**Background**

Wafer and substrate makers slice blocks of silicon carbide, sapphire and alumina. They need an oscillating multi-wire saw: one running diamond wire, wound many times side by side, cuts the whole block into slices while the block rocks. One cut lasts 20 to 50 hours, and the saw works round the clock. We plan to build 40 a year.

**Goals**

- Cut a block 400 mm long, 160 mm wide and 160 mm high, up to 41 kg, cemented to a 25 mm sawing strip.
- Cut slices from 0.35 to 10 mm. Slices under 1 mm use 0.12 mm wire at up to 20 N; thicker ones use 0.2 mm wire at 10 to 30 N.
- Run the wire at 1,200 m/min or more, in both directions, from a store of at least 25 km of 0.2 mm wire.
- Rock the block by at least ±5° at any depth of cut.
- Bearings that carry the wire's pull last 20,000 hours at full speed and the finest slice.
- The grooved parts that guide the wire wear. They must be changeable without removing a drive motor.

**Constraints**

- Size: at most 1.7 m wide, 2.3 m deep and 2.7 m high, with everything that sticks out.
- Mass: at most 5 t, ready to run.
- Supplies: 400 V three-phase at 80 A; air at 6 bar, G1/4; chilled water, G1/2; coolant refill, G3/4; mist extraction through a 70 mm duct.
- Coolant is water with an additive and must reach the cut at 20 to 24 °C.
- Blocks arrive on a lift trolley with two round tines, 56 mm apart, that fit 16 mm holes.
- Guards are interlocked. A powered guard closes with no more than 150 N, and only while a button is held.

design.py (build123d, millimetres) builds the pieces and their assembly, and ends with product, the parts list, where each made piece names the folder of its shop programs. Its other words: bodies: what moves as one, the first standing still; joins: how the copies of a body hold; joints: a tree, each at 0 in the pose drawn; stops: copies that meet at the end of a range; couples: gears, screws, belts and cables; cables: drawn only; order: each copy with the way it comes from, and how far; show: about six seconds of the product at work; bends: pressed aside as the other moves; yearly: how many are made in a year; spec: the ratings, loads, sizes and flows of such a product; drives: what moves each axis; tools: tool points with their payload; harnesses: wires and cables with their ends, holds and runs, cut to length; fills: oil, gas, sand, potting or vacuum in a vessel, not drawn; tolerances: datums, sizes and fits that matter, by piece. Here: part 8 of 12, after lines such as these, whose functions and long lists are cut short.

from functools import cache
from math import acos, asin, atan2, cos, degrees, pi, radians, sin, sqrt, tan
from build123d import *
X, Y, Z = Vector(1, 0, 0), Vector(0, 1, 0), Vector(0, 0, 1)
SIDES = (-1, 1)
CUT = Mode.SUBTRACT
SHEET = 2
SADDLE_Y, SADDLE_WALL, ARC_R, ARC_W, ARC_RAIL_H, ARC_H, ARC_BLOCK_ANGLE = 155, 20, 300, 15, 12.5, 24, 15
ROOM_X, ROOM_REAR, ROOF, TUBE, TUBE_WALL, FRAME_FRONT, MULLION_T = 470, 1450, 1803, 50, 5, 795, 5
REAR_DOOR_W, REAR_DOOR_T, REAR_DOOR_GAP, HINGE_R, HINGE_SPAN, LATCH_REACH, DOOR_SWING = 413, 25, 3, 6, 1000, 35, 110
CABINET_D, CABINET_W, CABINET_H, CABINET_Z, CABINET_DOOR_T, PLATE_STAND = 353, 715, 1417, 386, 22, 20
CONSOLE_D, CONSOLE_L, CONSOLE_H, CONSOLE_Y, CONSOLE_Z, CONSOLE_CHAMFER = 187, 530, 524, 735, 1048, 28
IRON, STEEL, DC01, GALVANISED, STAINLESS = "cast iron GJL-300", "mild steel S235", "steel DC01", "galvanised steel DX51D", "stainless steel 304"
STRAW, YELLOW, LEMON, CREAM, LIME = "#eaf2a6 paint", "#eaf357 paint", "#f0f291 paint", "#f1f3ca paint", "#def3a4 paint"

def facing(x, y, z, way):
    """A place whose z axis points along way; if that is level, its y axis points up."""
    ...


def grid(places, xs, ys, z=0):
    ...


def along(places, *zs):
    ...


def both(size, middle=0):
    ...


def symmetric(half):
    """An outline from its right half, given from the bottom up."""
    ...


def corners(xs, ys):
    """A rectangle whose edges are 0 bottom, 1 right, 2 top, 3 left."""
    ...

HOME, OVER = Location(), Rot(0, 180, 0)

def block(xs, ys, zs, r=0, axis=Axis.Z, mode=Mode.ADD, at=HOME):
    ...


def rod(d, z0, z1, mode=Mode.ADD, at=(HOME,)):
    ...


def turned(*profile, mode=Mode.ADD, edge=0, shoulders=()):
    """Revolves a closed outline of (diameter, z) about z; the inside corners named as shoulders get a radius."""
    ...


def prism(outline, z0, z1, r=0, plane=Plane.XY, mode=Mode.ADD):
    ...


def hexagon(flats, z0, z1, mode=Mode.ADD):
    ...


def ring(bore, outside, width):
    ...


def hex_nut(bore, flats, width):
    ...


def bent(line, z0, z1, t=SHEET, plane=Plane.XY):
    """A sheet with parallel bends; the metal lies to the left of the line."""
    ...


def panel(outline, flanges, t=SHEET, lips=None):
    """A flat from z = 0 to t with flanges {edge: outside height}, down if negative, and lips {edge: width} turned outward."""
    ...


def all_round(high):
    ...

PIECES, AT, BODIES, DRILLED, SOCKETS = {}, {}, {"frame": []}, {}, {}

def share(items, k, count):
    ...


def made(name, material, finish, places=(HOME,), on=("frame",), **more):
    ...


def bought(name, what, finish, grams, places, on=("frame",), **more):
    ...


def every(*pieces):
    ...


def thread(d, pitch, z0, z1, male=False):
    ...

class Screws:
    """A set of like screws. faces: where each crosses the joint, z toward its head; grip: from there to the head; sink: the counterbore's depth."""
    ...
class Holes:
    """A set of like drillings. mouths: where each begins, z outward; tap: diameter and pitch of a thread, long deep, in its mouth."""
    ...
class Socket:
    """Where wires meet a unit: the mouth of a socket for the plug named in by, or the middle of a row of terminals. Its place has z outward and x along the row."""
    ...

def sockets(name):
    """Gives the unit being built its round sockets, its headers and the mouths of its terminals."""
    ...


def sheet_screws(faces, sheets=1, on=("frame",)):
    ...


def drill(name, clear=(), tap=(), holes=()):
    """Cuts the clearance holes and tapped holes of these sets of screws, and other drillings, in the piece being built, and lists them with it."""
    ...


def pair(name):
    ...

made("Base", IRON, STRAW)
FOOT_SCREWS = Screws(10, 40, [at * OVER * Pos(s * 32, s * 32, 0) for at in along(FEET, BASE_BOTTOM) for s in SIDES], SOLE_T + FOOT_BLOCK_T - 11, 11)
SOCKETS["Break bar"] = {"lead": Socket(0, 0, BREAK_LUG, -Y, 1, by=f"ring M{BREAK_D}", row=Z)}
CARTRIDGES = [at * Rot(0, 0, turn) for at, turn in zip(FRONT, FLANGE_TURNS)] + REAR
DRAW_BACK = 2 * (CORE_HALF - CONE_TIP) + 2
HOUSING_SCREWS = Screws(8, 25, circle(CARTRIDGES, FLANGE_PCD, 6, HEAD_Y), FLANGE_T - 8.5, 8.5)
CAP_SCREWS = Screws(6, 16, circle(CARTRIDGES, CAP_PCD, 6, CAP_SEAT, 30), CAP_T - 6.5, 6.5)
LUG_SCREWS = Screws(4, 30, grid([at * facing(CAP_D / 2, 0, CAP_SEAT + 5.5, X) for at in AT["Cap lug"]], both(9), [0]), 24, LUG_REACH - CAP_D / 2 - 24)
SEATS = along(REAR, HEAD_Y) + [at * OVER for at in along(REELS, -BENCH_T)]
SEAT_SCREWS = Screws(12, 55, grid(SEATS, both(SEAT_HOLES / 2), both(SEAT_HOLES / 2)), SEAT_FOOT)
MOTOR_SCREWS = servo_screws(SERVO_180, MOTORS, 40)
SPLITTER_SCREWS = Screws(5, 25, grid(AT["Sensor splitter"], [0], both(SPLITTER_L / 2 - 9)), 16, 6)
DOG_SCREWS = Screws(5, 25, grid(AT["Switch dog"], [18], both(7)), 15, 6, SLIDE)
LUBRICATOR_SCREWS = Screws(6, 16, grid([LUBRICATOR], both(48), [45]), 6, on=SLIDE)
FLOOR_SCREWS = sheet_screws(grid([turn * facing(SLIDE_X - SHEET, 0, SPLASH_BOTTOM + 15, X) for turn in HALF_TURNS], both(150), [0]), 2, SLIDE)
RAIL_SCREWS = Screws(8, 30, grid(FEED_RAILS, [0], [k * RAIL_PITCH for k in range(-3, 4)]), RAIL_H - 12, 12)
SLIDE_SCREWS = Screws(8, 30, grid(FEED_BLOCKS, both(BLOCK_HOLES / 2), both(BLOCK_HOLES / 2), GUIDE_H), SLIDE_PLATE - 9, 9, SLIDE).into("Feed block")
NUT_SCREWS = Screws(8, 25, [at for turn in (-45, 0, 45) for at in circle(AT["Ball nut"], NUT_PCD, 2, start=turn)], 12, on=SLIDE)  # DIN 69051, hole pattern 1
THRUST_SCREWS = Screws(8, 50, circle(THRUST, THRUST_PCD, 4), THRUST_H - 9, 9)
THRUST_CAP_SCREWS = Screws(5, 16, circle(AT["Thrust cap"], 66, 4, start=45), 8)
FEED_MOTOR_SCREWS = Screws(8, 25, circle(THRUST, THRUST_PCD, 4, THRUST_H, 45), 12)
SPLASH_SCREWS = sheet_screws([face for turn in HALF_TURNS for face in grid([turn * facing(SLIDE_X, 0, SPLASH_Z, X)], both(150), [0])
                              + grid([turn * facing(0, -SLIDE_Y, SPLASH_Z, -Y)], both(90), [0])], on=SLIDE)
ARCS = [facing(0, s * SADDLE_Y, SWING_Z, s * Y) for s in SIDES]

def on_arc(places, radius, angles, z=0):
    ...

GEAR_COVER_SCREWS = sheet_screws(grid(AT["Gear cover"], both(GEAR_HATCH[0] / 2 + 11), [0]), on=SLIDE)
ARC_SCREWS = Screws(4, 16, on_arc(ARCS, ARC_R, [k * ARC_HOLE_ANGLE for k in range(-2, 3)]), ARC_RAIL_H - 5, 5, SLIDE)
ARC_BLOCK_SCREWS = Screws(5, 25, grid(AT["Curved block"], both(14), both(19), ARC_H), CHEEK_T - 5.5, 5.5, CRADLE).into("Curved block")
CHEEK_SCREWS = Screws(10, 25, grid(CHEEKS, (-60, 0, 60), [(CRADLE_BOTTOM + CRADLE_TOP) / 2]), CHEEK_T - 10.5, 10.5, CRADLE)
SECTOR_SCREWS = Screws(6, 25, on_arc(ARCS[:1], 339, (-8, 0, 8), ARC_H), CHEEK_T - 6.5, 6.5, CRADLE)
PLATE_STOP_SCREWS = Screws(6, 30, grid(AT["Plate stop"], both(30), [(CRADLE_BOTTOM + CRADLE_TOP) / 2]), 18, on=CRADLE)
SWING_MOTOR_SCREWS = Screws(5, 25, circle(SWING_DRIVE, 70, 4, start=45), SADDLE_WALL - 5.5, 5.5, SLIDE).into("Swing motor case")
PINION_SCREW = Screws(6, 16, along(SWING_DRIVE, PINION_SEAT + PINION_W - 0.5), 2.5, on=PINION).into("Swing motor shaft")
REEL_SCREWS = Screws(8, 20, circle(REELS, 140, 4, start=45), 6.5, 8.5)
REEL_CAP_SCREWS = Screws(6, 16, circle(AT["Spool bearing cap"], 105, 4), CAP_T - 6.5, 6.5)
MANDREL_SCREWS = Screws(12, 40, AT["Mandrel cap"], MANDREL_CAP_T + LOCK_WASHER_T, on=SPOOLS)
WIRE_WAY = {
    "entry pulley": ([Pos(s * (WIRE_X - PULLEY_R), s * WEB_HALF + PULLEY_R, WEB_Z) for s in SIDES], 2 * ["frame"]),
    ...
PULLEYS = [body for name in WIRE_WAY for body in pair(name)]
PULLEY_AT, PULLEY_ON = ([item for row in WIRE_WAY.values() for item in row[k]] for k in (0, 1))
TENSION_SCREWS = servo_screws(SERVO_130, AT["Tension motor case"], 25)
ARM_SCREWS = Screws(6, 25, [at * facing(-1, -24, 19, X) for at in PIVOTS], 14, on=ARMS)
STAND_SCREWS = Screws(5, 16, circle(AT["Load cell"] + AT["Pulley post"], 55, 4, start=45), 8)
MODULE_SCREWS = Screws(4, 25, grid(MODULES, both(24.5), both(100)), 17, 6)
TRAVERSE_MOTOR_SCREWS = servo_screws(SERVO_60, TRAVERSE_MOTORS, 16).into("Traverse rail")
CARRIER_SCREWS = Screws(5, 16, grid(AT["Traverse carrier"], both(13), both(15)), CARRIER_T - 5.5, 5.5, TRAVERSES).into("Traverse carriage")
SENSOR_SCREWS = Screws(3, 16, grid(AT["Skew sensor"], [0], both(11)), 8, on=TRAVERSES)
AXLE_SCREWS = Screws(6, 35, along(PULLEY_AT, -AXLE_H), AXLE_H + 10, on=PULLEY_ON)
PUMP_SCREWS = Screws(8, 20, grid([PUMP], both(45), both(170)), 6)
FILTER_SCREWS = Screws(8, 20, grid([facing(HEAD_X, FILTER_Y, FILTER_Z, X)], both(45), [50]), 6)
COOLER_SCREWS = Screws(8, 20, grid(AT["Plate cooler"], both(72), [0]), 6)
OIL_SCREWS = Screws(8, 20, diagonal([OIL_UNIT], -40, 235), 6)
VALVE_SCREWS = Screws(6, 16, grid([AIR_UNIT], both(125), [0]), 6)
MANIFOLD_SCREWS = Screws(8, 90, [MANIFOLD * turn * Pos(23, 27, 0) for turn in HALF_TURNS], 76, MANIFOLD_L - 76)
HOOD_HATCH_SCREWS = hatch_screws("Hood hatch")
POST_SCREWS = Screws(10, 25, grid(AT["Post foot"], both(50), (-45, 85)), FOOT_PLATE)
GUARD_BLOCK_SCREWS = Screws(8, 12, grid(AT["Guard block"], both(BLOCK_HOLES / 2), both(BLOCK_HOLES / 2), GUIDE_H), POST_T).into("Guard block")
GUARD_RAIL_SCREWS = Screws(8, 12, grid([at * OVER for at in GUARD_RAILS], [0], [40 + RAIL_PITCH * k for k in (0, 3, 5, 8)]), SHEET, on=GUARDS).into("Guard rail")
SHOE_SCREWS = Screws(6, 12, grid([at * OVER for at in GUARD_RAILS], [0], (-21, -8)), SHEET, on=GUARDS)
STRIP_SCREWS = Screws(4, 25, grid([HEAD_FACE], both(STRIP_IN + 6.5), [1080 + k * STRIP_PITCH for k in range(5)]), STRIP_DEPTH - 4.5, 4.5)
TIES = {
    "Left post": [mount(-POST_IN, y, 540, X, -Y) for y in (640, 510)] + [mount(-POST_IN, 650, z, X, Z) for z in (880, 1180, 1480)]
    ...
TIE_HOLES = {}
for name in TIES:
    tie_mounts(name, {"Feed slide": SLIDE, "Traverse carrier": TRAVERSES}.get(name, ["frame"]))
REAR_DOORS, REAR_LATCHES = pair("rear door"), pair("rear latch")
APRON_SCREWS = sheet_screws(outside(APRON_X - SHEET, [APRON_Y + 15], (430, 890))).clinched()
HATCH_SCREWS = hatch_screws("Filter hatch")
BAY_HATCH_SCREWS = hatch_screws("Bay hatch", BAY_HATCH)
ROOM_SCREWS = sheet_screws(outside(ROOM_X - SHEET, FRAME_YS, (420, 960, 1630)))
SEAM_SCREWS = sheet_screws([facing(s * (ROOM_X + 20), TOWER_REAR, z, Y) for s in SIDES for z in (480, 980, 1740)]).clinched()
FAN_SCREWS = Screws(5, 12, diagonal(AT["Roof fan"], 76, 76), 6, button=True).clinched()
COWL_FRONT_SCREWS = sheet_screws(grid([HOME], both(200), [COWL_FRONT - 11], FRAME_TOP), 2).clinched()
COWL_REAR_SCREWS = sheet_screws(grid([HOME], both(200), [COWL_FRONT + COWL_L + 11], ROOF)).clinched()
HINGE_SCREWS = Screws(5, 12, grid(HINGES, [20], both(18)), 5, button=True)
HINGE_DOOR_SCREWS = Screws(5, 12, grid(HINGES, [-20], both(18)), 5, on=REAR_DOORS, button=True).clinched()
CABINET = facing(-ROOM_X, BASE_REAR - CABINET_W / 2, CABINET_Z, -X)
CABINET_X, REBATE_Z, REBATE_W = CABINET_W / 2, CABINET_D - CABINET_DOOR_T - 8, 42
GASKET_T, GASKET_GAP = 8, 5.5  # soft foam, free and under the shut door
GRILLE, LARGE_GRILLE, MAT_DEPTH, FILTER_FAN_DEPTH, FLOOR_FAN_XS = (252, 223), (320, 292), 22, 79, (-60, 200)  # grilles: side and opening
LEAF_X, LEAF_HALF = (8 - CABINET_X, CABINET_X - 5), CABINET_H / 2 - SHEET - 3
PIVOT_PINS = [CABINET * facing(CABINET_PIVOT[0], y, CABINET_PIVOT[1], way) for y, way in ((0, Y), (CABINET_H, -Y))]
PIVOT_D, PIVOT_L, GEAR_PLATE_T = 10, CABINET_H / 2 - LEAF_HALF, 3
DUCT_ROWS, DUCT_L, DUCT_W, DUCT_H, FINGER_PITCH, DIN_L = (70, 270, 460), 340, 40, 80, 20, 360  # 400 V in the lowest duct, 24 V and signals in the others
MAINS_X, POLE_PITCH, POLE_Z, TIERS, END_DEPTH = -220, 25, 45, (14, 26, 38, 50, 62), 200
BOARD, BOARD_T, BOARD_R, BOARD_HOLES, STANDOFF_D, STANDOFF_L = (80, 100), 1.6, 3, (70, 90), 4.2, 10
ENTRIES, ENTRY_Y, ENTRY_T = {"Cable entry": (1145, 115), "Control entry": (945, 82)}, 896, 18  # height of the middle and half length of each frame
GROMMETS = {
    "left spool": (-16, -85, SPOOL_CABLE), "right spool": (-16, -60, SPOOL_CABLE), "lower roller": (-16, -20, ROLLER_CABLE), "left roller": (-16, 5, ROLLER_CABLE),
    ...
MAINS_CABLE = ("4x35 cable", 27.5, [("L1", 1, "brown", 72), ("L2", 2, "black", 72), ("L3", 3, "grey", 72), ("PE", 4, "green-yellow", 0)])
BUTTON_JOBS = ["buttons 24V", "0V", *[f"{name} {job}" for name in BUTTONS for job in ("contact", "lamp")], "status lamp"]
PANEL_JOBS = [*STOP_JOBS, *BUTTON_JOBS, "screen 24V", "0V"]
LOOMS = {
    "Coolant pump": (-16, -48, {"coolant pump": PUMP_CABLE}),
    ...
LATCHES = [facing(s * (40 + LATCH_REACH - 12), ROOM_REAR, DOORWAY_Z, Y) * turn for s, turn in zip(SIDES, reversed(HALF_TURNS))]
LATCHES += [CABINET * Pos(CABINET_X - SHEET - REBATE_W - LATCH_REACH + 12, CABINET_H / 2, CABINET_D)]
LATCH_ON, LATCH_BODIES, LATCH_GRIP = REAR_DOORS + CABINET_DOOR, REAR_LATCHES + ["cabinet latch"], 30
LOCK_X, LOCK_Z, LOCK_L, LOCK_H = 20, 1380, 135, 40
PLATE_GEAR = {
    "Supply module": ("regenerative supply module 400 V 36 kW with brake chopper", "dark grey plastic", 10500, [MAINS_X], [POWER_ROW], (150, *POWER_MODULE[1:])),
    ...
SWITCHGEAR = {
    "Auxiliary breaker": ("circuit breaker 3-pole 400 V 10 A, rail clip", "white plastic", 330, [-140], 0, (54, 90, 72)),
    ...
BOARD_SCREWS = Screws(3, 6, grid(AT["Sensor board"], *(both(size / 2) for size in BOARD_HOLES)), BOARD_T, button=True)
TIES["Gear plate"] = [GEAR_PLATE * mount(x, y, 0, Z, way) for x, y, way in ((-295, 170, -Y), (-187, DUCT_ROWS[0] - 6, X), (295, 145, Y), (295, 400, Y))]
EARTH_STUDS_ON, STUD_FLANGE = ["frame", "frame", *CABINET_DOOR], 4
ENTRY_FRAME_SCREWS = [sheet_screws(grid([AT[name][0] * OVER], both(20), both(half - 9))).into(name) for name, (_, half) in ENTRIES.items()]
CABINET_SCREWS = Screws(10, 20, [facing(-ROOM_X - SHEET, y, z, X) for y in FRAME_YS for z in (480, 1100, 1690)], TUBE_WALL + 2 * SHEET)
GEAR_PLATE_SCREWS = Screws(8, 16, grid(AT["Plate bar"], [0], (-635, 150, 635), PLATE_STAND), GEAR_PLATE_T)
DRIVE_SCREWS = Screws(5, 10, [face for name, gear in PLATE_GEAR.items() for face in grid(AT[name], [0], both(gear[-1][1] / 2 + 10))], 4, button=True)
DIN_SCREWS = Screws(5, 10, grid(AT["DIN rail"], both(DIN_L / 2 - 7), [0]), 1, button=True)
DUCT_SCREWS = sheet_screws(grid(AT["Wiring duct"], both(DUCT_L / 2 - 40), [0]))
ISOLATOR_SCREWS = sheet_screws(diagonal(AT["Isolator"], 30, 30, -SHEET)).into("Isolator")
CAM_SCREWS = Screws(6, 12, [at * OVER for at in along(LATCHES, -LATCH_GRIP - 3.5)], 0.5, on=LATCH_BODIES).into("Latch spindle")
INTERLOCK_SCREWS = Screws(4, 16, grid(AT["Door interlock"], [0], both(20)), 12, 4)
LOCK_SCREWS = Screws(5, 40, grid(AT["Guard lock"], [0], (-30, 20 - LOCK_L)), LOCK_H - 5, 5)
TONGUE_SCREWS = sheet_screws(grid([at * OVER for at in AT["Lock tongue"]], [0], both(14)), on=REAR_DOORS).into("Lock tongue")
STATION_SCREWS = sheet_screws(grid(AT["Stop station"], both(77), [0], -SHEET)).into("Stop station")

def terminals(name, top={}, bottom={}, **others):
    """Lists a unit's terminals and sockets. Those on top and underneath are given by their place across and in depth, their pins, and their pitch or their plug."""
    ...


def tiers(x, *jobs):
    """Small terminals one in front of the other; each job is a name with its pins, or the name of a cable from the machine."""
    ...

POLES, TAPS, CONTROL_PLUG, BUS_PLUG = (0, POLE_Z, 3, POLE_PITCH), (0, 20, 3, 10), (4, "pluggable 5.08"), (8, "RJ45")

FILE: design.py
terminals("Controller", {**tiers(-60, None, "splitter"), **tiers(-20, None, "level", "flow", "oil flow"),
                         **tiers(20, None, *pair("skew"), *pair("fan")), "screen": (60, TIERS[2], *BUS_PLUG)},
          {**tiers(-60, ("state", 2)), **tiers(40, None, ("buttons", len(BUTTON_JOBS))), **tiers(60, ("board", 6), None, None, ("supply", 2))},
          bus=Socket(50, 0, 107, Z, 8, by="RJ45"), safety=Socket(-40, 0, 107, Z, 8, by="RJ45"))
terminals("Terminal strip", {"panel": (0, TIERS[1], len(PANEL_JOBS), 3.5)}, {"inside": (0, TIERS[1], len(PANEL_JOBS), 3.5)})
SOCKETS["Isolator"] = {job: Socket(0, s * 38, -45, s * Y, 3, POLE_PITCH) for job, s in zip(("load", "line"), SIDES)}
SOCKETS["Cabinet fan"] = {"lead": Socket(-45, 90, -FILTER_FAN_DEPTH, -Z, 2, 2, "lead")}
SOCKETS["Earth stud"] = {"earth": Socket(0, 0, STUD_FLANGE, -Y, 1, by="ring M6", row=Z)}
SOCKETS["Door interlock"] = {"lead": Socket(0, 0, -18, -Z, 4, by="M8")}
SOCKETS["Guard lock"] = {"lead": Socket(0, -LOCK_L - 12, LOCK_H / 2, -Y, 8, by="M12")}
SOCKETS["Stop station"] = {"lead": Socket(-10, -42, -24, -Y, 8, by="M12")}


def entry_windows(name):
    """The ways for the cables, through room panel, cabinet and gear plate"""
    for frame, (_, half) in ENTRIES.items():
        block(both(26), both(half - 19), (-40, 0), 6, mode=CUT, at=AT[name][0].inverse() * AT[frame][0])


def station_opening(name, k):
    block(both(68), both(23), (-SHEET, 0), 6, mode=CUT, at=AT[name][0].inverse() * AT["Stop station"][k])


def grille_opening(at, grille):
    block(both(grille[1] / 2), both(grille[1] / 2), (-SHEET, 0), mode=CUT, at=at)


def across(cables):
    """The diameter of a bundle."""
    sizes = sorted(cable[1] for cable in cables)
    return round(max(sum(sizes[-2:]), 1.2 * sqrt(sum(d * d for d in sizes)) * (len(sizes) > 2)), 1)


def entry_frame(name, grommets):
    with BuildPart() as p:
        block(both(31), both(ENTRIES[name][1]), (0, ENTRY_T), 6)
        for x, y, d in grommets:
            rod(d, 0, ENTRY_T, CUT, [Pos(x, y, 0)])
        drill(name, tap=ENTRY_FRAME_SCREWS)
    return p.part


@cache
def make_cable_entry():
    return entry_frame("Cable entry", [(x, y, cable[1]) for x, y, cable in GROMMETS.values()])


@cache
def make_control_entry():
    return entry_frame("Control entry", [(x, y, across(cables.values())) for x, y, cables in LOOMS.values()])


@cache
def make_cabinet_shell():
    back = CABINET.inverse()
    with BuildPart() as p:
        panel(corners(both(CABINET_X), (SHEET, CABINET_H - SHEET)), {1: CABINET_D, 3: CABINET_D})
        for unit, grille in (("Cabinet fan", GRILLE), ("Lower vent", GRILLE), ("Cabinet vent", LARGE_GRILLE)):
            grille_opening(back * AT[unit][0], grille)
        rod(56, -SHEET, 0, CUT, [back * AT["Isolator"][0]])
        rod(14, 0, 3 * SHEET, CUT, [back * at for at in ROOM_SCREWS.faces])  # over the heads of the panel's screws
        rod(11, 0, 3 * SHEET, CUT, [back * at for screws in ENTRY_FRAME_SCREWS for at in screws.faces])
        rod(40.5, -SHEET, 0, CUT, [back * AT["Mains gland"][0]])
        entry_windows("Cabinet shell")
        station_opening("Cabinet shell", 1)
        drill("Cabinet shell", [CABINET_SCREWS, ISOLATOR_SCREWS, STATION_SCREWS])
    return p.part


@cache
def make_cabinet_nut():
    return hex_nut(10, 16, 8.4)


def cabinet_end(name, pivot, fans=()):
    with BuildPart() as p:
        block(both(CABINET_X), (0, SHEET), (0, CABINET_D), SHEET, Axis.Y)
        for at in fans:
            grille_opening(AT[name][0].inverse() * at, GRILLE)
        drill(name, holes=[Holes(PIVOT_D + 0.3, SHEET, [pivot * OVER])])
    return p.part


@cache
def make_cabinet_floor():
    return cabinet_end("Cabinet floor", PIVOT_PINS[0], AT["Cabinet fan"][1:])


@cache
def make_cabinet_end_plate():
    return cabinet_end("Cabinet end plate", PIVOT_PINS[1])


def cabinet_ring(xs, ys, high):
    with BuildPart() as p:
        block(xs, ys, (0, high))
        block(both(CABINET_X - SHEET - REBATE_W), both(CABINET_H / 2 - SHEET - REBATE_W), (0, high), 5, mode=CUT)
    return p.part


@cache
def make_cabinet_rebate():
    return cabinet_ring(both(CABINET_X - SHEET), both(CABINET_H / 2 - SHEET), SHEET)


@cache
def make_cabinet_gasket():
    return cabinet_ring(both(CABINET_X - 32), both(CABINET_H / 2 - 32), GASKET_T)


@cache
def make_door_stiffener():
    return cabinet_ring((LEAF_X[0] + SHEET, LEAF_X[1] - SHEET), both(LEAF_HALF - SHEET), SHEET)


@cache
def make_cabinet_door():
    back = AT["Cabinet door"][0].inverse()
    with BuildPart() as p:
        panel(corners(LEAF_X, both(LEAF_HALF)), all_round(CABINET_DOOR_T))
        drill("Cabinet door", holes=[Holes(8.2, 20, [at * OVER for at in PIVOT_PINS])])
        rod(22.5, -SHEET, 0, CUT, [back * LATCHES[2]])
    return p.part


@cache
def make_door_pivot():
    with BuildPart() as p:
        turned((0, -1.5), (14, -1.5), (14, -0.5), (PIVOT_D, -0.5), (PIVOT_D, PIVOT_L), (8, PIVOT_L), (8, PIVOT_L + 9), (6, PIVOT_L + 10), (0, PIVOT_L + 10))
        hexagon(5, -1.5, 2.5, CUT)
    return p.part


@cache
def make_pivot_nut():
    return hex_nut(8, 14, 6.5)


@cache
def make_pivot_washer():
    return ring(PIVOT_D + 0.3, 18, PIVOT_L - SHEET)


@cache
def make_latch_housing():
    with BuildPart() as p:
        turned((14.1, 2), (25, 2), (28, 0), (22, 0), (22, -18), (12.1, -18), (12.1, -6.1), (14.1, -6.1))
    return p.part


@cache
def make_latch_spindle():
    with BuildPart() as p:
        turned((0, 2), (14, 2), (14, -6), (12, -6), (12, -18.1), (16, -18.1), (16, -LATCH_GRIP), (0, -LATCH_GRIP))
        block(both(4), both(4), (-LATCH_GRIP - 3.5, -LATCH_GRIP))
        block(both(4), both(4), (-4, 2), mode=CUT)
        drill("Latch spindle", tap=[CAM_SCREWS])
    return p.part


@cache
def make_latch_nut():
    return hex_nut(22, 27, 5)


@cache
def make_latch_cam():
    with BuildPart() as p:
        block((-10, LATCH_REACH), both(9.5), (-4, 0), 5)
        block(both(4), both(4), (-4, 0), mode=CUT)
        for s in SIDES:  # ramps that draw the door onto its gasket
            prism([(s * 3, 0), (s * 9.5, 0), (s * 9.5, -3)], 12, LATCH_REACH, plane=Plane.YZ, mode=CUT)
    return p.part


@cache
def make_door_interlock():
    with BuildPart() as p:
        block(both(11), both(28), (0, 16), 3)
        rod(8, SOCKETS["Door interlock"]["lead"].place.position.Z, 0)
        drill("Door interlock", [INTERLOCK_SCREWS])
    return p.part


@cache
def make_interlock_tag():
    with BuildPart() as p:
        block(both(9), both(15), (0, 22), 3)
    return p.part


@cache
def make_guard_lock():
    with BuildPart() as p:
        block(both(18.5), (-LOCK_L, 15), (0, LOCK_H), 3, Axis.Y)
        block(both(12), both(2.5), (0, 32), mode=CUT)
        sockets("Guard lock")
        drill("Guard lock", [LOCK_SCREWS])
    return p.part


@cache
def make_lock_tongue():
    tip = REAR_DOOR_T - SHEET + MULLION_T + 26
    with BuildPart() as p:
        block(both(9), both(22), (0, 15), 3)
        block(both(6), both(1.5), (0, tip), 3, Axis.Y)
        block(both(3), both(1.5), (tip - 14, tip - 6), mode=CUT)  # takes the bolt
        drill("Lock tongue", tap=[TONGUE_SCREWS])
    return p.part


@cache
def make_stop_station():
    with BuildPart(mode=Mode.PRIVATE) as mushroom:
        turned((0, -SHEET), (30, -SHEET), (30, 10), (22, 10), (22, 18), (40, 18), (40, 26), (30, 32), (0, 33))
    with BuildPart() as p:
        block(both(85), both(30), (-42, -SHEET), 5)
        add(Pos(-42, 0, 0) * mushroom.part)
        rod(30, -SHEET, 10, at=grid([HOME], (6, 46), [0]))
        rod(22, 10, 16, at=[Pos(6, 0, 0)])  # enabling button
        block(both(1.5, 46), both(9), (10, 28), 4, Axis.X)  # key
        sockets("Stop station")
        drill("Stop station", tap=[STATION_SCREWS])
    return p.part


@cache
def make_plate_bar():
    with BuildPart() as p:
        block(both(PLATE_STAND / 2), both(CABINET_H / 2 - 50), (0, PLATE_STAND))
        drill("Plate bar", tap=[GEAR_PLATE_SCREWS])
    return p.part


@cache
def make_gear_plate():
    with BuildPart() as p:
        block(both(308), (50, CABINET_H - 50), (-GEAR_PLATE_T, 0), 5)
        entry_windows("Gear plate")
        drill("Gear plate", [GEAR_PLATE_SCREWS], [DRIVE_SCREWS, DIN_SCREWS, DUCT_SCREWS],
              [Holes(STANDOFF_D, GEAR_PLATE_T, along(AT["Board standoff"], GEAR_PLATE_T)), TIE_HOLES["Gear plate"]])
    return p.part


def screw_lugs(name):
    wide, high, _ = PLATE_GEAR[name][-1]
    block(both(min(wide / 2, 20)), both(high / 2 + 18), (0, DRIVE_SCREWS.grip), 4)
    drill(name, [DRIVE_SCREWS])


def drive_module(name):
    wide, high, deep = PLATE_GEAR[name][-1]
    with BuildPart() as p:
        block(both(wide / 2), both(high / 2), (0, deep), 3, Axis.Y)
        block(both(wide / 2 - 10), both(high / 10, 0.3 * high), (deep, deep + 4), 2)  # display and keys
        for k in range(4):  # vents
            block(both(wide / 2 - 10), both(2, 10 * k - 20), (deep - 2, deep), mode=CUT)
        sockets(name)
        screw_lugs(name)
    return p.part


@cache
def make_supply_module():
    return drive_module("Supply module")


@cache
def make_roller_drive():
    return drive_module("Roller drive")


@cache
def make_spool_drive():
    return drive_module("Spool drive")


@cache
def make_axis_drive():
    return drive_module("Axis drive")


def switch_case(name):
    """A case with a raised front; the screws of its large terminals are sunk in its shoulders."""
    wide, high, deep = {**PLATE_GEAR, **SWITCHGEAR}[name][-1]
    shoulder = 0.7 * deep
    with BuildPart() as p:
        prism(symmetric([(high / 2, 4 * (name in SWITCHGEAR)), (high / 2, shoulder), (high / 4, shoulder), (high / 4, deep)]), *both(wide / 2), plane=Plane.YZ)
        sockets(name)
        if "line" in SOCKETS[name]:
            rod(9, shoulder - 3, shoulder, CUT, grid([HOME], [at.position.X for at in SOCKETS[name]["line"].ways()], both(high / 2 - 10)))
        if "breaker" in name:
            block(both(wide / 3), (0, 8), (deep, deep + 9), 2, Axis.X)  # toggle
        if name in SWITCHGEAR:
            prism(symmetric([(16, 0), (16, 6.5), (17.5, 6.5), (17.5, 7.5)]), *both(wide / 2), plane=Plane.YZ, mode=CUT)
        else:
            screw_lugs(name)
    return p.part


@cache
def make_main_breaker():
    return switch_case("Main breaker")


@cache
def make_safety_contactor():
    return switch_case("Safety contactor")


@cache
def make_mains_filter():
    return switch_case("Mains filter")


@cache
def make_braking_resistor():
    return switch_case("Braking resistor")


@cache
def make_drive_breaker():
    return switch_case("Drive breaker")


@cache
def make_auxiliary_breaker():
    return switch_case("Auxiliary breaker")


@cache
def make_pump_starter():
    return switch_case("Pump starter")


@cache
def make_control_supply():
    return switch_case("Control supply")


@cache
def make_buffer_module():
    return switch_case("Buffer module")


@cache
def make_fuse_module():
    return switch_case("Fuse module")


@cache
def make_safety_relay():
    return switch_case("Safety relay")


@cache
def make_controller():
    return switch_case("Controller")


@cache
def make_terminal_strip():
    return switch_case("Terminal strip")


@cache
def make_earth_bar():
    wide, high, deep = PLATE_GEAR["Earth bar"][-1]
    with BuildPart() as p:
        block(both(wide / 2), both(high / 2), (0, deep))
        rod(8, wide / 2, wide / 2 + 4, at=[facing(0, at.position.Y, deep - 8, X) for at in SOCKETS["Earth bar"]["clamps"].ways()])  # clamp screws
        sockets("Earth bar")
        screw_lugs("Earth bar")
    return p.part


@cache
def make_earth_stud():
    with BuildPart() as p:
        turned((0, 0), (16, 0), (16, STUD_FLANGE), (6, STUD_FLANGE), (6, 16), (0, 16), edge=0.5)
    return p.part


@cache
def make_earth_nut():
    return hex_nut(6, 10, 5.2)


@cache
def make_din_rail():
    with BuildPart() as p:
        prism(symmetric([(13.5, 0), (13.5, 6.5), (17.5, 6.5), (17.5, 7.5), (12.5, 7.5), (12.5, 1)]), *both(DIN_L / 2), plane=Plane.YZ)
        drill("DIN rail", [DIN_SCREWS])
    return p.part


@cache
def make_wiring_duct():
    half, count = DUCT_W / 2, DUCT_L // FINGER_PITCH
    with BuildPart() as p:
        prism(symmetric([(half, 0), (half, DUCT_H - 3), (half + 0.6, DUCT_H - 3), (half, DUCT_H), (half - SHEET, DUCT_H), (half - SHEET, SHEET)]), *both(DUCT_L / 2), plane=Plane.YZ)
        with Locations((0, 0, 7)), GridLocations(FINGER_PITCH, 0, count, 1):
            Box(FINGER_PITCH - 6, 2 * DUCT_W, DUCT_H, align=(Align.CENTER, Align.CENTER, Align.MIN), mode=CUT)
        drill("Wiring duct", [DUCT_SCREWS])
    return p.part


@cache
def make_duct_lid():
    half = DUCT_W / 2
    with BuildPart() as p:
        prism(symmetric([(half + 0.7, 0), (half + 0.7, -3), (half + 0.1, -3), (half + 0.7, -5), (half + 2, -5), (half + 2, 1.5)]), *both(DUCT_L / 2), plane=Plane.YZ)
    return p.part


@cache
def make_sensor_board():
    """Feeds and amplifies the two load cells, and watches the two break bars."""
    with BuildPart() as p:
        block(*(both(size / 2) for size in BOARD), (0, BOARD_T), BOARD_R)
        with GridLocations(*BOARD_HOLES, 2, 2):
            Hole(1.6)
    return p.part


@cache
def make_board_standoff():
    return ring(3, STANDOFF_D, STANDOFF_L)


@cache
def make_isolator():
    with BuildPart() as p:
        block(both(38), both(38), (-66, -SHEET), 3)
        rod(55, -SHEET, 3)
        rod(10.05, -20, 3, CUT)
        rod(16.1, -24.1, -19.95, CUT)
        sockets("Isolator")
        drill("Isolator", tap=[ISOLATOR_SCREWS])
    return p.part


@cache
def make_isolator_handle():
    with BuildPart() as p:
        turned((0, -24), (16, -24), (16, -20), (10, -20), (10, 3.05), (52, 3.05), (50, 10), (0, 10))
        block(both(6), both(24), (10, 28), 3)
        rod(8, -6, 6, CUT, [facing(0, 12, 19, X)])
    return p.part


@cache
def make_mains_gland():
    with BuildPart() as p:
        turned((0, -10), (40, -10), (40, 26), (44, 26), (42, 31), (34, 34), (0, 34))
        hexagon(46, 0, 6)
        hexagon(46, 12, 26)
        Hole(MAINS_CABLE[1] / 2)
    return p.part


@cache
def make_gland_nut():
    return hex_nut(40, 46, 5)


def filter_grille(side, opening):
    half, louvres = opening / 2, (opening - 10) // 26
    with BuildPart() as p:
        block(both(side / 2), both(side / 2), (0, 6), 5)
        block(both(half - 0.2), both(half - 0.2), (-MAT_DEPTH, 0))
        prism(symmetric([(half - 0.5, -8), (half + 0.7, -SHEET)]), -30, 30, plane=Plane.XZ)  # barbs
        for k in range(-louvres, louvres + 1):
            block(both(half - 3), both(3.5, 13 * k), (2, 6), mode=CUT)
    return p.part


@cache
def make_cabinet_fan():
    with BuildPart() as p:
        add(filter_grille(*GRILLE))
        rod(172, -FILTER_FAN_DEPTH, 0)
        block((-70, -20), (55, 105), (-FILTER_FAN_DEPTH, 0), 4)  # terminal box
    return p.part


@cache
def make_cabinet_vent():
    return filter_grille(*LARGE_GRILLE)


@cache
def make_lower_vent():
    return filter_grille(*GRILLE)


# ---------------------------------------------------------------- Console

CONSOLE = Pos(ROOM_X, CONSOLE_Y, CONSOLE_Z)
FASCIA_W, FASCIA_H, FASCIA_DEPTH = 410, 400, 30
FASCIA = CONSOLE * facing(CONSOLE_D - SHEET - FASCIA_DEPTH, CONSOLE_L / 2, 255, X)
BUTTON_ROW, SCREEN, LAMP_L = -130, (260, 190), 282
FASCIA_CLIPS = [FASCIA.position.Y + y for y in (85, -25, -135)]  # where the wires are stuck to the fascia's back

made("Console wrap", DC01, LIME, [CONSOLE])
made("Console front", DC01, LIME, [CONSOLE])
made("Console back", DC01, LIME, [CONSOLE * Pos(0, CONSOLE_L - SHEET, 0)])
made("Console fascia", DC01, LIME, [FASCIA])
bought("Touch screen", "touch panel 12 inch, 24 V 15 W, with panel clips", "black plastic", 1900, grid([FASCIA], [0], [60], SHEET))
bought("Stop button", "emergency stop button 22, mushroom 40, two break contacts, 24 V", "#c0281e plastic", 70, grid([FASCIA], [130], [BUTTON_ROW], SHEET), threads=[thread(22, 1.5, 0, -14, True)])
bought("Push button", "push button 22, lit, 24 V", "green plastic", 40, grid([FASCIA], (-130, -70, -10), [BUTTON_ROW], SHEET), threads=[thread(22, 1.5, 0, -14, True)])
bought("Button nut", "ring nut M22 x 1.5", "black plastic", 3, [at * OVER for at in along(AT["Stop button"] + AT["Push button"], -SHEET)], threads=[thread(22, 1.5, 0, 5)])
bought("Status lamp", "LED light bar 282, 24 V 4 W", "#f0feb2 plastic", 60, [CONSOLE * facing(71, 0, 291, -Y)])
bought("Console terminals", "interface block, D-sub 15 to 20 spring terminals, with bridges for 24 V and 0 V", "green plastic", 90, [CONSOLE * facing(65, CONSOLE_L - SHEET, 170, -Y)])
CONSOLE_SCREWS = sheet_screws(grid([CONSOLE * facing(0, CONSOLE_L / 2, 0, -X)], (-220, 120), (15, CONSOLE_H - 15))).clinched()
LAMP_SCREWS = Screws(4, 8, grid([AT["Status lamp"][0] * OVER], [0], both(120)), SHEET, button=True).into("Status lamp")
INTERFACE_SCREWS = Screws(4, 8, grid([AT["Console terminals"][0] * OVER], [0], both(35)), SHEET, button=True).into("Console terminals")
SOCKETS["Console terminals"] = {"lead": Socket(-13, 0, 27, Z, len(PANEL_JOBS), by="D-sub", row=Y), "inside": Socket(15, 0, 30, Z, 20, 3.5, row=Y)}
SOCKETS["Touch screen"] = {"lead": Socket(20, -80, -47, -Z, 8, by="RJ45"), "supply": Socket(80, -80, -47, -Z, 2, by="pluggable 3.81")}
SOCKETS["Stop button"] = SOCKETS["Push button"] = {"lead": Socket(0, 0, -45, -Z, 4, 4, row=Y)}
SOCKETS["Status lamp"] = {"lead": Socket(0, 0, 0, -Z, 2, 2, "lead")}


def console_line():
    return [(0, 0), (CONSOLE_D, 0), (CONSOLE_D, CONSOLE_H - CONSOLE_CHAMFER), (CONSOLE_D - CONSOLE_CHAMFER, CONSOLE_H), (0, CONSOLE_H)]


@cache
def make_console_wrap():
    with BuildPart() as p:
        bent([(0, 25), *console_line(), (0, CONSOLE_H - 25)], SHEET - CONSOLE_L, -SHEET, plane=Plane.XZ)
        block(both(FASCIA_W / 2 - SHEET), both(FASCIA_H / 2 - SHEET), (0, 2 * FASCIA_DEPTH), 2, mode=CUT, at=CONSOLE.inverse() * FASCIA)
        drill("Console wrap", holes=[CONSOLE_SCREWS.seats])
    return p.part


def console_end():
    prism(console_line(), -SHEET, 0, 2 * SHEET, Plane.XZ)


@cache
def make_console_back():
    with BuildPart() as p:
        console_end()
        drill("Console back", [INTERFACE_SCREWS])
    return p.part


@cache
def make_console_front():
    with BuildPart() as p:
        console_end()
        rod(6, -SHEET, 0, CUT, [CONSOLE.inverse() * AT["Status lamp"][0]])  # for the lamp's lead
        drill("Console front", [LAMP_SCREWS])
    return p.part


@cache
def make_console_fascia():
    with BuildPart() as p:
        panel(corners(both(FASCIA_W / 2), both(FASCIA_H / 2)), all_round(FASCIA_DEPTH))
        block(both(SCREEN[0] / 2 + 0.1), both(SCREEN[1] / 2 + 0.1), (-SHEET, 0), mode=CUT, at=FASCIA.inverse() * AT["Touch screen"][0])
        rod(22.3, -SHEET, 0, CUT, [FASCIA.inverse() * at for at in AT["Stop button"] + AT["Push button"]])  # IEC 60947-5-1
    return p.part


@cache
def make_touch_screen():
    x, y = SCREEN[0] / 2, SCREEN[1] / 2
    with BuildPart() as p:
        block(both(x + 12), both(y + 12), (0, 6), 6)
        block(both(x - 7), both(y - 3), (5, 6), mode=CUT)
        block(both(x), both(y), (-45, 0))
        prism(symmetric([(x - 0.5, -8), (x + 0.6, -SHEET)]), -20, 20, plane=Plane.XZ)  # clips
        sockets("Touch screen")
    return p.part


@cache
def make_stop_button():
    with BuildPart() as p:
        turned((0, -45), (20, -45), (20, -14), (22, -14), (22, 0), (30, 0), (30, 10), (22, 10), (22, 18), (40, 18), (40, 26), (30, 32), (0, 33))
        sockets("Stop button")
    return p.part


@cache
def make_push_button():
    with BuildPart() as p:
        turned((0, -45), (20, -45), (20, -14), (22, -14), (22, 0), (30, 0), (29, 10), (23, 10), (23, 9), (0, 9))
        sockets("Push button")
    return p.part


@cache
def make_button_nut():
    return hex_nut(22, 27, 5)


@cache
def make_status_lamp():
    with BuildPart() as p:
        block(both(5.5), both(LAMP_L / 2), (0, 12), 2, Axis.Y)
        drill("Status lamp", tap=[LAMP_SCREWS])
    return p.part


@cache
def make_console_terminals():
    with BuildPart() as p:
        block(both(26), both(45), (0, 20), 3)
        block(both(6, 15), both(40), (20, 30))
        sockets("Console terminals")
        drill("Console terminals", tap=[INTERFACE_SCREWS])
    return p.part


# ---------------------------------------------------------------- Order of assembly


def rounded(vector):
    return [round(v, 4) + 0 for v in vector]


def put(names, way, travel):
    return {"put": [names] if isinstance(names, str) else names, "from": rounded(way), "travel": travel}


def first(name):
    return {"put": [name]}


def route(names, *moves):
    return {"put": [names] if isinstance(names, str) else names, "path": [list(move) for move in moves]}


def group(name, *steps):
    return {"group": name, "steps": [s for step in steps for s in (step if isinstance(step, list) else [step])]}


def of(name, k, count=2):
    """The copies of a piece in the kth of count like units."""
    return share(every(name), k, count)


def axis_of(place):
    return Plane(place).z_dir


def drive_in(screws, k=0, count=1, further=1):
    """Steps for a set of screws, or its kth share: one for each way in which they go in."""
    ways = {}
    for name, face in share(list(zip(screws.names, screws.faces)), k, count):
        ways.setdefault(tuple(rounded(axis_of(face))), []).append(name)
    return [put(names, way, screws.length + screws.sink + further) for way, names in ways.items()]


def screw_in(name, *numbers, travel=25):
    """Steps for fittings, plugs and studs, all of them or those numbered: one for each way in which they go in."""
    ways = {}
    for n in numbers or range(1, len(AT[name]) + 1):
        ways.setdefault(tuple(rounded(axis_of(AT[name][n - 1]))), []).append(f"{name}-{n}")
    return [put(names, way, travel) for way, names in ways.items()]


def ties_on(name, k=0, count=1):
    return screw_in("Tie mount", *[AT["Tie mount"].index(at) + 1 for at in share(TIES[name], k, count)], travel=10)


def clinch(names):
    """Steps that press these nuts into their sheet."""
    return screw_in("Clinch nut", *[every("Clinch nut").index(name) + 1 for name in names], travel=4)


def with_nuts(sheet, *more):
    """A group of a sheet and its nuts."""
    return group(sheet.lower(), first(f"{sheet}-1"), clinch(CLINCHED[sheet]), *more)


CLINCHED = {
    "Apron": APRON_SCREWS.nuts, "Motor bay lid": COWL_FRONT_SCREWS.nuts, "Roof": FAN_SCREWS.nuts + COWL_REAR_SCREWS.nuts, "Console wrap": CONSOLE_SCREWS.nuts,
    "Right hood half": HOOD_HATCH_SCREWS.nuts,
    **{f"{hand} {sheet}": share(screws.nuts, k, 2) for k, hand in enumerate(("Left", "Right")) for sheet, screws in (("side panel", SEAM_SCREWS), ("rear door", HINGE_DOOR_SCREWS))},
}
CLINCHED["Right side panel"] += HATCH_SCREWS.nuts + BAY_HATCH_SCREWS.nuts


def bearing(kind, n):
    return [f"{kind} bearing outer-{n}", f"{kind} bearing inner-{n}"]


def cartridge(k):
    out, n, end, unit = axis_of(CARTRIDGES[k]), k + 1, ("Front", "Rear")[k // 3], k % 3
    return group(
        f"cartridge {n}", first(f"Spindle housing-{n}"), put(f"Nose seal-{n}", -out, 15),
        group(f"shaft {n}", first(f"{end} shaft-{unit + 1}"), put(f"Labyrinth ring-{n}", out, 270)), put(f"@shaft {n}", -out, 260), put(bearing("Nose", n), out, 230),
        put([f"{end} outer spacer-{unit + 1}", f"{end} inner spacer-{unit + 1}"], out, 190), put(bearing(end, unit + 1), out, 230),
        put(f"Spindle lock nut-{n}", out, 120), {"put": of("Jacket O-ring", k, 6), "in_place": "opened"})


def motor_steps(k, motor):
    out, n = axis_of(SEATS[k]), k + 1
    return [put(f"Disc coupling-{n}", out, 60), put(f"Motor seat-{n}", out, 150), *drive_in(SEAT_SCREWS, k, 5), put(motor, out, 85), *drive_in(MOTOR_SCREWS, k, 5)]


def front_cap_steps(k):
    cap = every("Left front cap", "Right front cap", "Lower front cap")[k]
    if k == 2:
        return [put(cap, -Y, 50)]
    return [group(f"front cap {k + 1}", first(cap), put(f"Cap lug-{k + 1}", -SIDES[k] * X, 20), drive_in(LUG_SCREWS, k, 2)), put(f"@front cap {k + 1}", -Y, 50)]


def roller_way(k):
    """Off the rear cone and over its rests; an upper roller then dips under the entry pulley, and the lower one rises over the sill rail."""
    side = (-X, X, X)[k]
    out = [340 * side, 80 * Z, 270 * side] if k == 2 else [50 * side, 30 * side - 15 * Z, 32 * side - 45 * Z, -60 * Z, 330 * side]
    return [-DRAW_BACK / 2 * Y, 8 * Z, *out]


def spindle_steps(k):
    n = k + 1
    return [
        cartridge(k + 3), put(f"@cartridge {n + 3}", Y, 220), *drive_in(HOUSING_SCREWS, k + 3, 6), put(f"Rear cap-{n}", Y, 120), *drive_in(CAP_SCREWS, k + 3, 6), put(f"Cap seal-{n}", Y, 70),
        group(f"roller {n}", first(f"Roller core-{n}"), {"put": [every("Upper roller sleeve", "Lower roller sleeve")[k]], "in_place": "poured"}),
        route(f"@roller {n}", *roller_way(k)),
        cartridge(k), put(f"@cartridge {n}", -Y, 220), *drive_in(HOUSING_SCREWS, k, 6), put(f"Drawbolt-{n}", -Y, 670),
        *front_cap_steps(k), *drive_in(CAP_SCREWS, k, 6), put(f"Drawbolt plug-{n}", -Y, 15),
        put(f"Shaft key-{n}", Plane(SEATS[k]).x_dir, 10), *motor_steps(k, [f"Roller motor case-{n}", f"Roller motor shaft-{n}"])]


def pulley_steps(name, side):
    k = PULLEYS.index(pair(name)[side])
    out, n = axis_of(PULLEY_AT[k]), k + 1
    return [
        group(PULLEYS[k], first(f"Pulley wheel-{n}"), put(f"Pulley tyre-{n}", out, 20), put(bearing("Pulley", n), out, 20),
              put(f"Pulley circlip-{n}", out, 6), put(f"Pulley axle-{n}", -out, 20)),
        put(f"@{PULLEYS[k]}", out, 30), put(f"Axle washer-{n}", out, 10), *drive_in(AXLE_SCREWS, k, len(PULLEYS))]

def wire_side_steps(k):
    n = k + 1
    return [
        group(f"spool bearing {n}", first(f"Spool housing-{n}"),
              group(f"mandrel {n}", first(f"Mandrel-{n}"), put(f"Drive pin-{n}", Z, 20)),  # pressed in with the bare mandrel's flange on the anvil
              put(f"@mandrel {n}", Z, 210), put(bearing("Spool", 2 * n - 1), -Z, 200),
              put([f"Spool outer spacer-{n}", f"Spool inner spacer-{n}"], -Z, 180), put(bearing("Spool", 2 * n), -Z, 120), put(f"Spool lock nut-{n}", -Z, 100),
              put(f"Spool bearing cap-{n}", -Z, 100), drive_in(REEL_CAP_SCREWS, k, 2), put(f"Shaft key-{n + 3}", -X, 10)),
        put(f"@spool bearing {n}", Z, 200), *drive_in(REEL_SCREWS, k, 2), *motor_steps(k + 3, [f"Spool motor case-{n}", f"Spool motor shaft-{n}"]),
        put([f"Tension motor case-{n}", f"Tension motor shaft-{n}"], -Y, 160), *drive_in(TENSION_SCREWS, k, 2), put(f"Tension arm-{n}", Y, 40), *drive_in(ARM_SCREWS, k, 2),
        put(of("Arm stop", k), Y, 20),
        group(f"traverse {n}", {"put": [f"Traverse rail-{n}", f"Traverse carriage-{n}", f"Traverse screw-{n}"]}, put(f"Traverse coupling-{n}", Z, 50),
              put([f"Traverse motor case-{n}", f"Traverse motor shaft-{n}"], Z, 35), drive_in(TRAVERSE_MOTOR_SCREWS, k, 2)),
        put(f"@traverse {n}", Y, 60), *drive_in(MODULE_SCREWS, k, 2), put(f"Traverse carrier-{n}", Y, 20), *drive_in(CARRIER_SCREWS, k, 2),
        put(f"Skew sensor-{n}", Y, 20), *drive_in(SENSOR_SCREWS, k, 2), *ties_on("Traverse carrier", k, 2), put([f"Load cell-{n}", f"Pulley post-{n}"], Y, 30),
        *drive_in(STAND_SCREWS, k, 4), *drive_in(STAND_SCREWS, k + 2, 4), *[step for name in list(WIRE_WAY)[1:] for step in pulley_steps(name, k)]]


def spool_steps(k):
    n = k + 1
    return [
        group(f"spool {n}", first(f"Spool flange-{2 * n - 1}"), put(f"Spool barrel-{n}", Z, 10), put(f"Spool flange-{2 * n}", Z, 10), {"put": [f"Wire pack-{n}"], "in_place": "wound"}),
        route(f"@spool {n}", 260 * Z, 300 * Y), put(f"Cone cover-{n}", Z, 65), put(f"Spool spring-{n}", Z, 45), put(f"Spring sleeve-{n}", Z, 40), put(f"Mandrel cap-{n}", Z, 10),
        put(f"Lock washer-{n}", Z, 10), *drive_in(MANDREL_SCREWS, k, 2)]

def curved_guide_steps(k):
    """The blocks are run outward, off the two holes that they cover."""
    out, screws, blocks = SIDES[k] * Y, share(ARC_SCREWS.names, k, 2), of("Curved block", k)
    runs = [rounded(b.position - a.position) for a, b in zip(share(AT["Curved block"], k, 2), on_arc([ARCS[k]], ARC_R, both(ARC_BLOCK_ANGLE + 4)))]
    return [put([f"Curved rail-{k + 1}", *blocks], out, 90), put(screws[::2], out, 30), {**put(screws[1::2], out, 30), "aside": dict(zip(blocks, runs))}]


def cylinder_steps(k):
    n = k + 1
    return [group(f"cylinder {n}", {"put": [f"Guard cylinder-{n}", f"Guard cylinder rod-{n}"]}, screw_in("Flow control", n, travel=8), screw_in("Lock elbow", n, travel=8)), put(f"@cylinder {n}", Z, 80)]


def pan_steps(k):
    n, out = k + 1, SIDES[k] * X
    return [group(f"pan {n}", first(f"Drip pan-{n}"), put(of("Pan kerb", k), Z, 30), put(of("Pan seal", k), -out, 10)), route(f"@pan {n}", 30 * Z, 250 * out)]


def post_steps(k):
    n, hand, s = k + 1, ("Left", "Right")[k], SIDES[k]
    return [
        group(f"post {n}", first(f"Post foot-{n}"), put(f"{hand} post-1", Z, 20), put(f"Wire tube-{n}", Y, 10), put(of("Guard block", k), -Y, 20), drive_in(GUARD_BLOCK_SCREWS, k, 2),
              put(f"Door interlock-{n}", -Y, 20), drive_in(INTERLOCK_SCREWS, k, 3), ties_on(f"{hand} post")),
        put(f"@post {n}", s * X, 250), *drive_in(POST_SCREWS, k, 2)]


def guard_steps(k):
    n, hand, s = k + 1, ("Left", "Right")[k], SIDES[k]
    return [
        put(f"{hand} guide strip-1", -Y, 30), *drive_in(STRIP_SCREWS, k, 2),
        group(f"guard {n}", first(f"{hand} guard-1"), put(f"{hand} guard roof-1", Z, 30), put(f"Guard window-{n}", -s * X, 20), put(f"Guard edge-{n}", -Z, 20),
              put(f"Guard rail-{n}", Y, 20), drive_in(GUARD_RAIL_SCREWS, k, 2), put(f"Rod shoe-{n}", Y, 30), drive_in(SHOE_SCREWS, k, 2)),
        put(f"@guard {n}", Z, 950), put(f"Interlock tag-{n}", s * X, 60)]


FEED_UNIT = group(
    "feed unit", first("Feed column-1"), screw_in("Limit switch", 1, 2, travel=50), ties_on("Feed column"), put("Sensor splitter-1", Y, 110), drive_in(SPLITTER_SCREWS, further=70),
    [put([f"Feed rail-{k + 1}", *of("Feed block", k)], -Y, 330) for k in (0, 1)], put([name for k in (0, 1) for name in share(RAIL_SCREWS.names, k, 2)[:3]], -Y, 45),
    {**put([name for k in (0, 1) for name in share(RAIL_SCREWS.names, k, 2)[3:]], -Y, 45),  # the blocks are run down, off the upper holes
     "aside": {name: [0, 0, down] for name, down in zip(every("Feed block"), 2 * [-190, -290])}},
    screw_in("Grease elbow", 1, 2, 3, 4, travel=8),
    group("swing head", first("Feed slide-1"), screw_in("Feed buffer"), ties_on("Feed slide"), put("Switch dog-1", Y, 10), drive_in(DOG_SCREWS),
          route(["Swing motor case-1", "Swing motor shaft-1"], 50 * Y, 480 * Z), drive_in(SWING_MOTOR_SCREWS),
          put("Swing pinion-1", -Y, 25), put("Pinion washer-1", -Y, 10), drive_in(PINION_SCREW), put("Gear nozzle-1", Z, 90), put("Gear cover-1", Z, 30), drive_in(GEAR_COVER_SCREWS),
          curved_guide_steps(0), curved_guide_steps(1), screw_in("Swing stop"), screw_in("Limit switch", 3, 4, travel=50), put("Lubricator-1", -Y, 60), drive_in(LUBRICATOR_SCREWS),
          group("front cheek", first("Cradle cheek-1"), put("Swing sector-1", Y, 10), drive_in(SECTOR_SCREWS)), put("@front cheek", -Y, 80), put("Rear cheek-1", Y, 80),
          drive_in(ARC_BLOCK_SCREWS), put(every("Cheek bellows"), -Z, 70), put("Cradle-1", -Z, 50), drive_in(CHEEK_SCREWS), put("Plate stop-2", Y, 60), drive_in(PLATE_STOP_SCREWS, 1, 2),
          [step for k, way in enumerate((X, -X)) for step in (
              group(f"splash floor {k + 1}", first(f"Splash floor-{k + 1}"), put(of("Weld nut", k), -way, 10)),
              group(f"splash half {k + 1}", first(f"Splash sheet-{k + 1}"), put(f"@splash floor {k + 1}", -Z, 30), drive_in(FLOOR_SCREWS, k, 2)), put(f"@splash half {k + 1}", way, 380))],
          drive_in(SPLASH_SCREWS)),
    put("@swing head", -Y, 400), drive_in(SLIDE_SCREWS), put(["Ball screw-1", "Ball nut-1"], Z, 530), drive_in(NUT_SCREWS), route("Grease elbow-5", 184.5 * Z, -100 * Y), put(bearing("Tail", 1), -Z, 70),
    put("Thrust housing-1", Z, 130), drive_in(THRUST_SCREWS), put(bearing("Thrust", 1), Z, 120), put(bearing("Thrust", 2), Z, 110), put("Thrust lock nut-1", Z, 90),
    put("Thrust cap-1", Z, 90), drive_in(THRUST_CAP_SCREWS), put("Feed key-1", X, 10), put(["Feed motor case-1", "Feed motor output-1"], Z, 60), drive_in(FEED_MOTOR_SCREWS))

TANK_UNIT = group(
    "tank", first("Tank trough-1"), put("Suction socket-1", X, 25), put("Sensor socket-1", -X, 25), put("Tank weir-1", Z, 300), put("Tank front-1", -Y, 40), put("Tank end-1", Y, 10),
    put("Drain pipe-1", -Y, 140), put("Drain socket-1", X, 15), put(["Drain cock body-1", "Drain cock ball-1"], X, 20), screw_in("Level sensor"),
    screw_in("Suction strainer"), screw_in("Suction fitting", 1), put("Suction pipe-1", X, 30))

# Each unit slides onto the pipes that are already in place
PLUMBING = group(
    "plumbing",
    group("pump", first("Coolant pump-1"), screw_in("Suction fitting", 2), screw_in("Coolant fitting", 1)), put("@pump", Y, 30), drive_in(PUMP_SCREWS), put("Delivery pipe-1", Z, 30),
    group("filter", first("Coolant filter-1"), screw_in("Coolant fitting", 2, 3)), put("@filter", Y, 30), drive_in(FILTER_SCREWS), put("Filter pipe-1", Y, 30),
    put("Coolant manifold-1", Y, 20), drive_in(MANIFOLD_SCREWS), screw_in("Coolant fitting", 6, 7, 8), screw_in("Flow sensor", travel=36), put("Manifold pipe-1", Y, 30),
    put("Oil unit-1", Z, 50), drive_in(OIL_SCREWS), screw_in("Oil fitting", 1), screw_in("Oil elbow"), put("Oil return pipe-1", -X, 25), put(["Oil delivery pipe-1", "Oil feed pipe-1"], Y, 20),
    group("oil cooler", first("Plate cooler-1"), screw_in("Oil cooler fitting")), put("@oil cooler", Y, 30),
    group("coolant cooler", first("Plate cooler-2"), screw_in("Coolant fitting", 4, 5)), put("@coolant cooler", Y, 30), drive_in(COOLER_SCREWS),
    put("Air unit-1", Z, 50), drive_in(VALVE_SCREWS, further=160), screw_in("Water fitting"), screw_in("Water elbow"),
    put("Water link pipe-1", Y, 25), put("Water inlet pipe-1", Z, 25), put("Water outlet pipe-1", X, 25))["steps"]

CABINET_UNIT = group(
    "cabinet", first("Cabinet shell-1"), route(["Earth stud-1", "Earth stud-2"], -20 * Y, -300 * X), put(every("Plate bar"), -X, 360), put("Cabinet rebate-1", -X, 40), put("Cabinet floor-1", -Z, 10), put("Cabinet end plate-1", Z, 10),
    put("Cabinet gasket-1", -X, 40), screw_in("Mains gland"), screw_in("Gland nut"))

GEAR_UNIT = group(
    "gear plate", first("Gear plate-1"), put(every("DIN rail"), -X, 20), [put(name, -Y, DIN_L + 20) for name in every(*SWITCHGEAR)], drive_in(DIN_SCREWS),
    put(every("Board standoff"), X, 15), ties_on("Gear plate"), put(every(*PLATE_GEAR), -X, 30), drive_in(DRIVE_SCREWS),
    put(every("Wiring duct"), -X, 30), drive_in(DUCT_SCREWS), put("Sensor board-1", -X, 20), drive_in(BOARD_SCREWS))

CONSOLE_UNIT = group(
    "console", first("Console wrap-1"), clinch(CLINCHED["Console wrap"]), put("Console fascia-1", -Y, 480), put("Console front-1", -Y, 10), put("Console back-1", Y, 10),
    put("Console terminals-1", -Y, 20), drive_in(INTERFACE_SCREWS),
    put("Status lamp-1", -Y, 10), drive_in(LAMP_SCREWS), put(every("Touch screen", "Stop button", "Push button"), X, 90), put(every("Button nut"), -X, 50),
    put("Right room panel-1", -X, 50), drive_in(CONSOLE_SCREWS), put(every("Water port", "Air port"), X, 40), put(every("Water port nut", "Air port nut"), -X, 40))

REAR_FRAME = group(
    "rear frame", first("Left door post-1"), put("Frame foot-2", -Z, 10), put(["Frame cross rail-2", "Frame cross rail-3"], X, 20), put("Mullion-1", Y, 40),
    put("Right door post-1", X, 20), put("Frame foot-4", -Z, 10), put(every("Frame side rail"), -Y, 20), put(every("Frame post"), -Y, 20),
    put(["Frame foot-1", "Frame foot-3"], -Z, 10), put("Frame cross rail-1", Z, 60), ties_on("Frame post"), ties_on("Mullion"), put(every("Guard lock"), -Y, 20), drive_in(LOCK_SCREWS))


def latch_steps(k):
    n, out = k + 1, axis_of(LATCHES[k])
    return [put([f"Latch housing-{n}", f"Latch spindle-{n}"], out, 40), put(f"Latch nut-{n}", -out, 65), put(f"Latch cam-{n}", -out, 35), *drive_in(CAM_SCREWS, k, 3, 30)]


def rear_door_steps(k):
    return [with_nuts(REAR_DOORS[k].capitalize(), put([f"Rear window-{k + 1}", f"Lock tongue-{k + 1}"], -Y, 30), drive_in(TONGUE_SCREWS, k, 2),
                      [put([f"Hinge fixed leaf-{n}", f"Hinge door leaf-{n}"], Y, 20) for n in (2 * k + 1, 2 * k + 2)], drive_in(HINGE_DOOR_SCREWS, k, 2)),
            put(f"@{REAR_DOORS[k]}", Y, 40), *drive_in(HINGE_SCREWS, k, 2), *latch_steps(k)]


ORDER = group(
    "saw", first("Base-1"), put(every("Sole bar"), -Z, 20), put(every("Foot block"), -Z, 20), drive_in(FOOT_SCREWS), put(every("Levelling foot"), -Z, 70), screw_in("Foot set screw", travel=40),
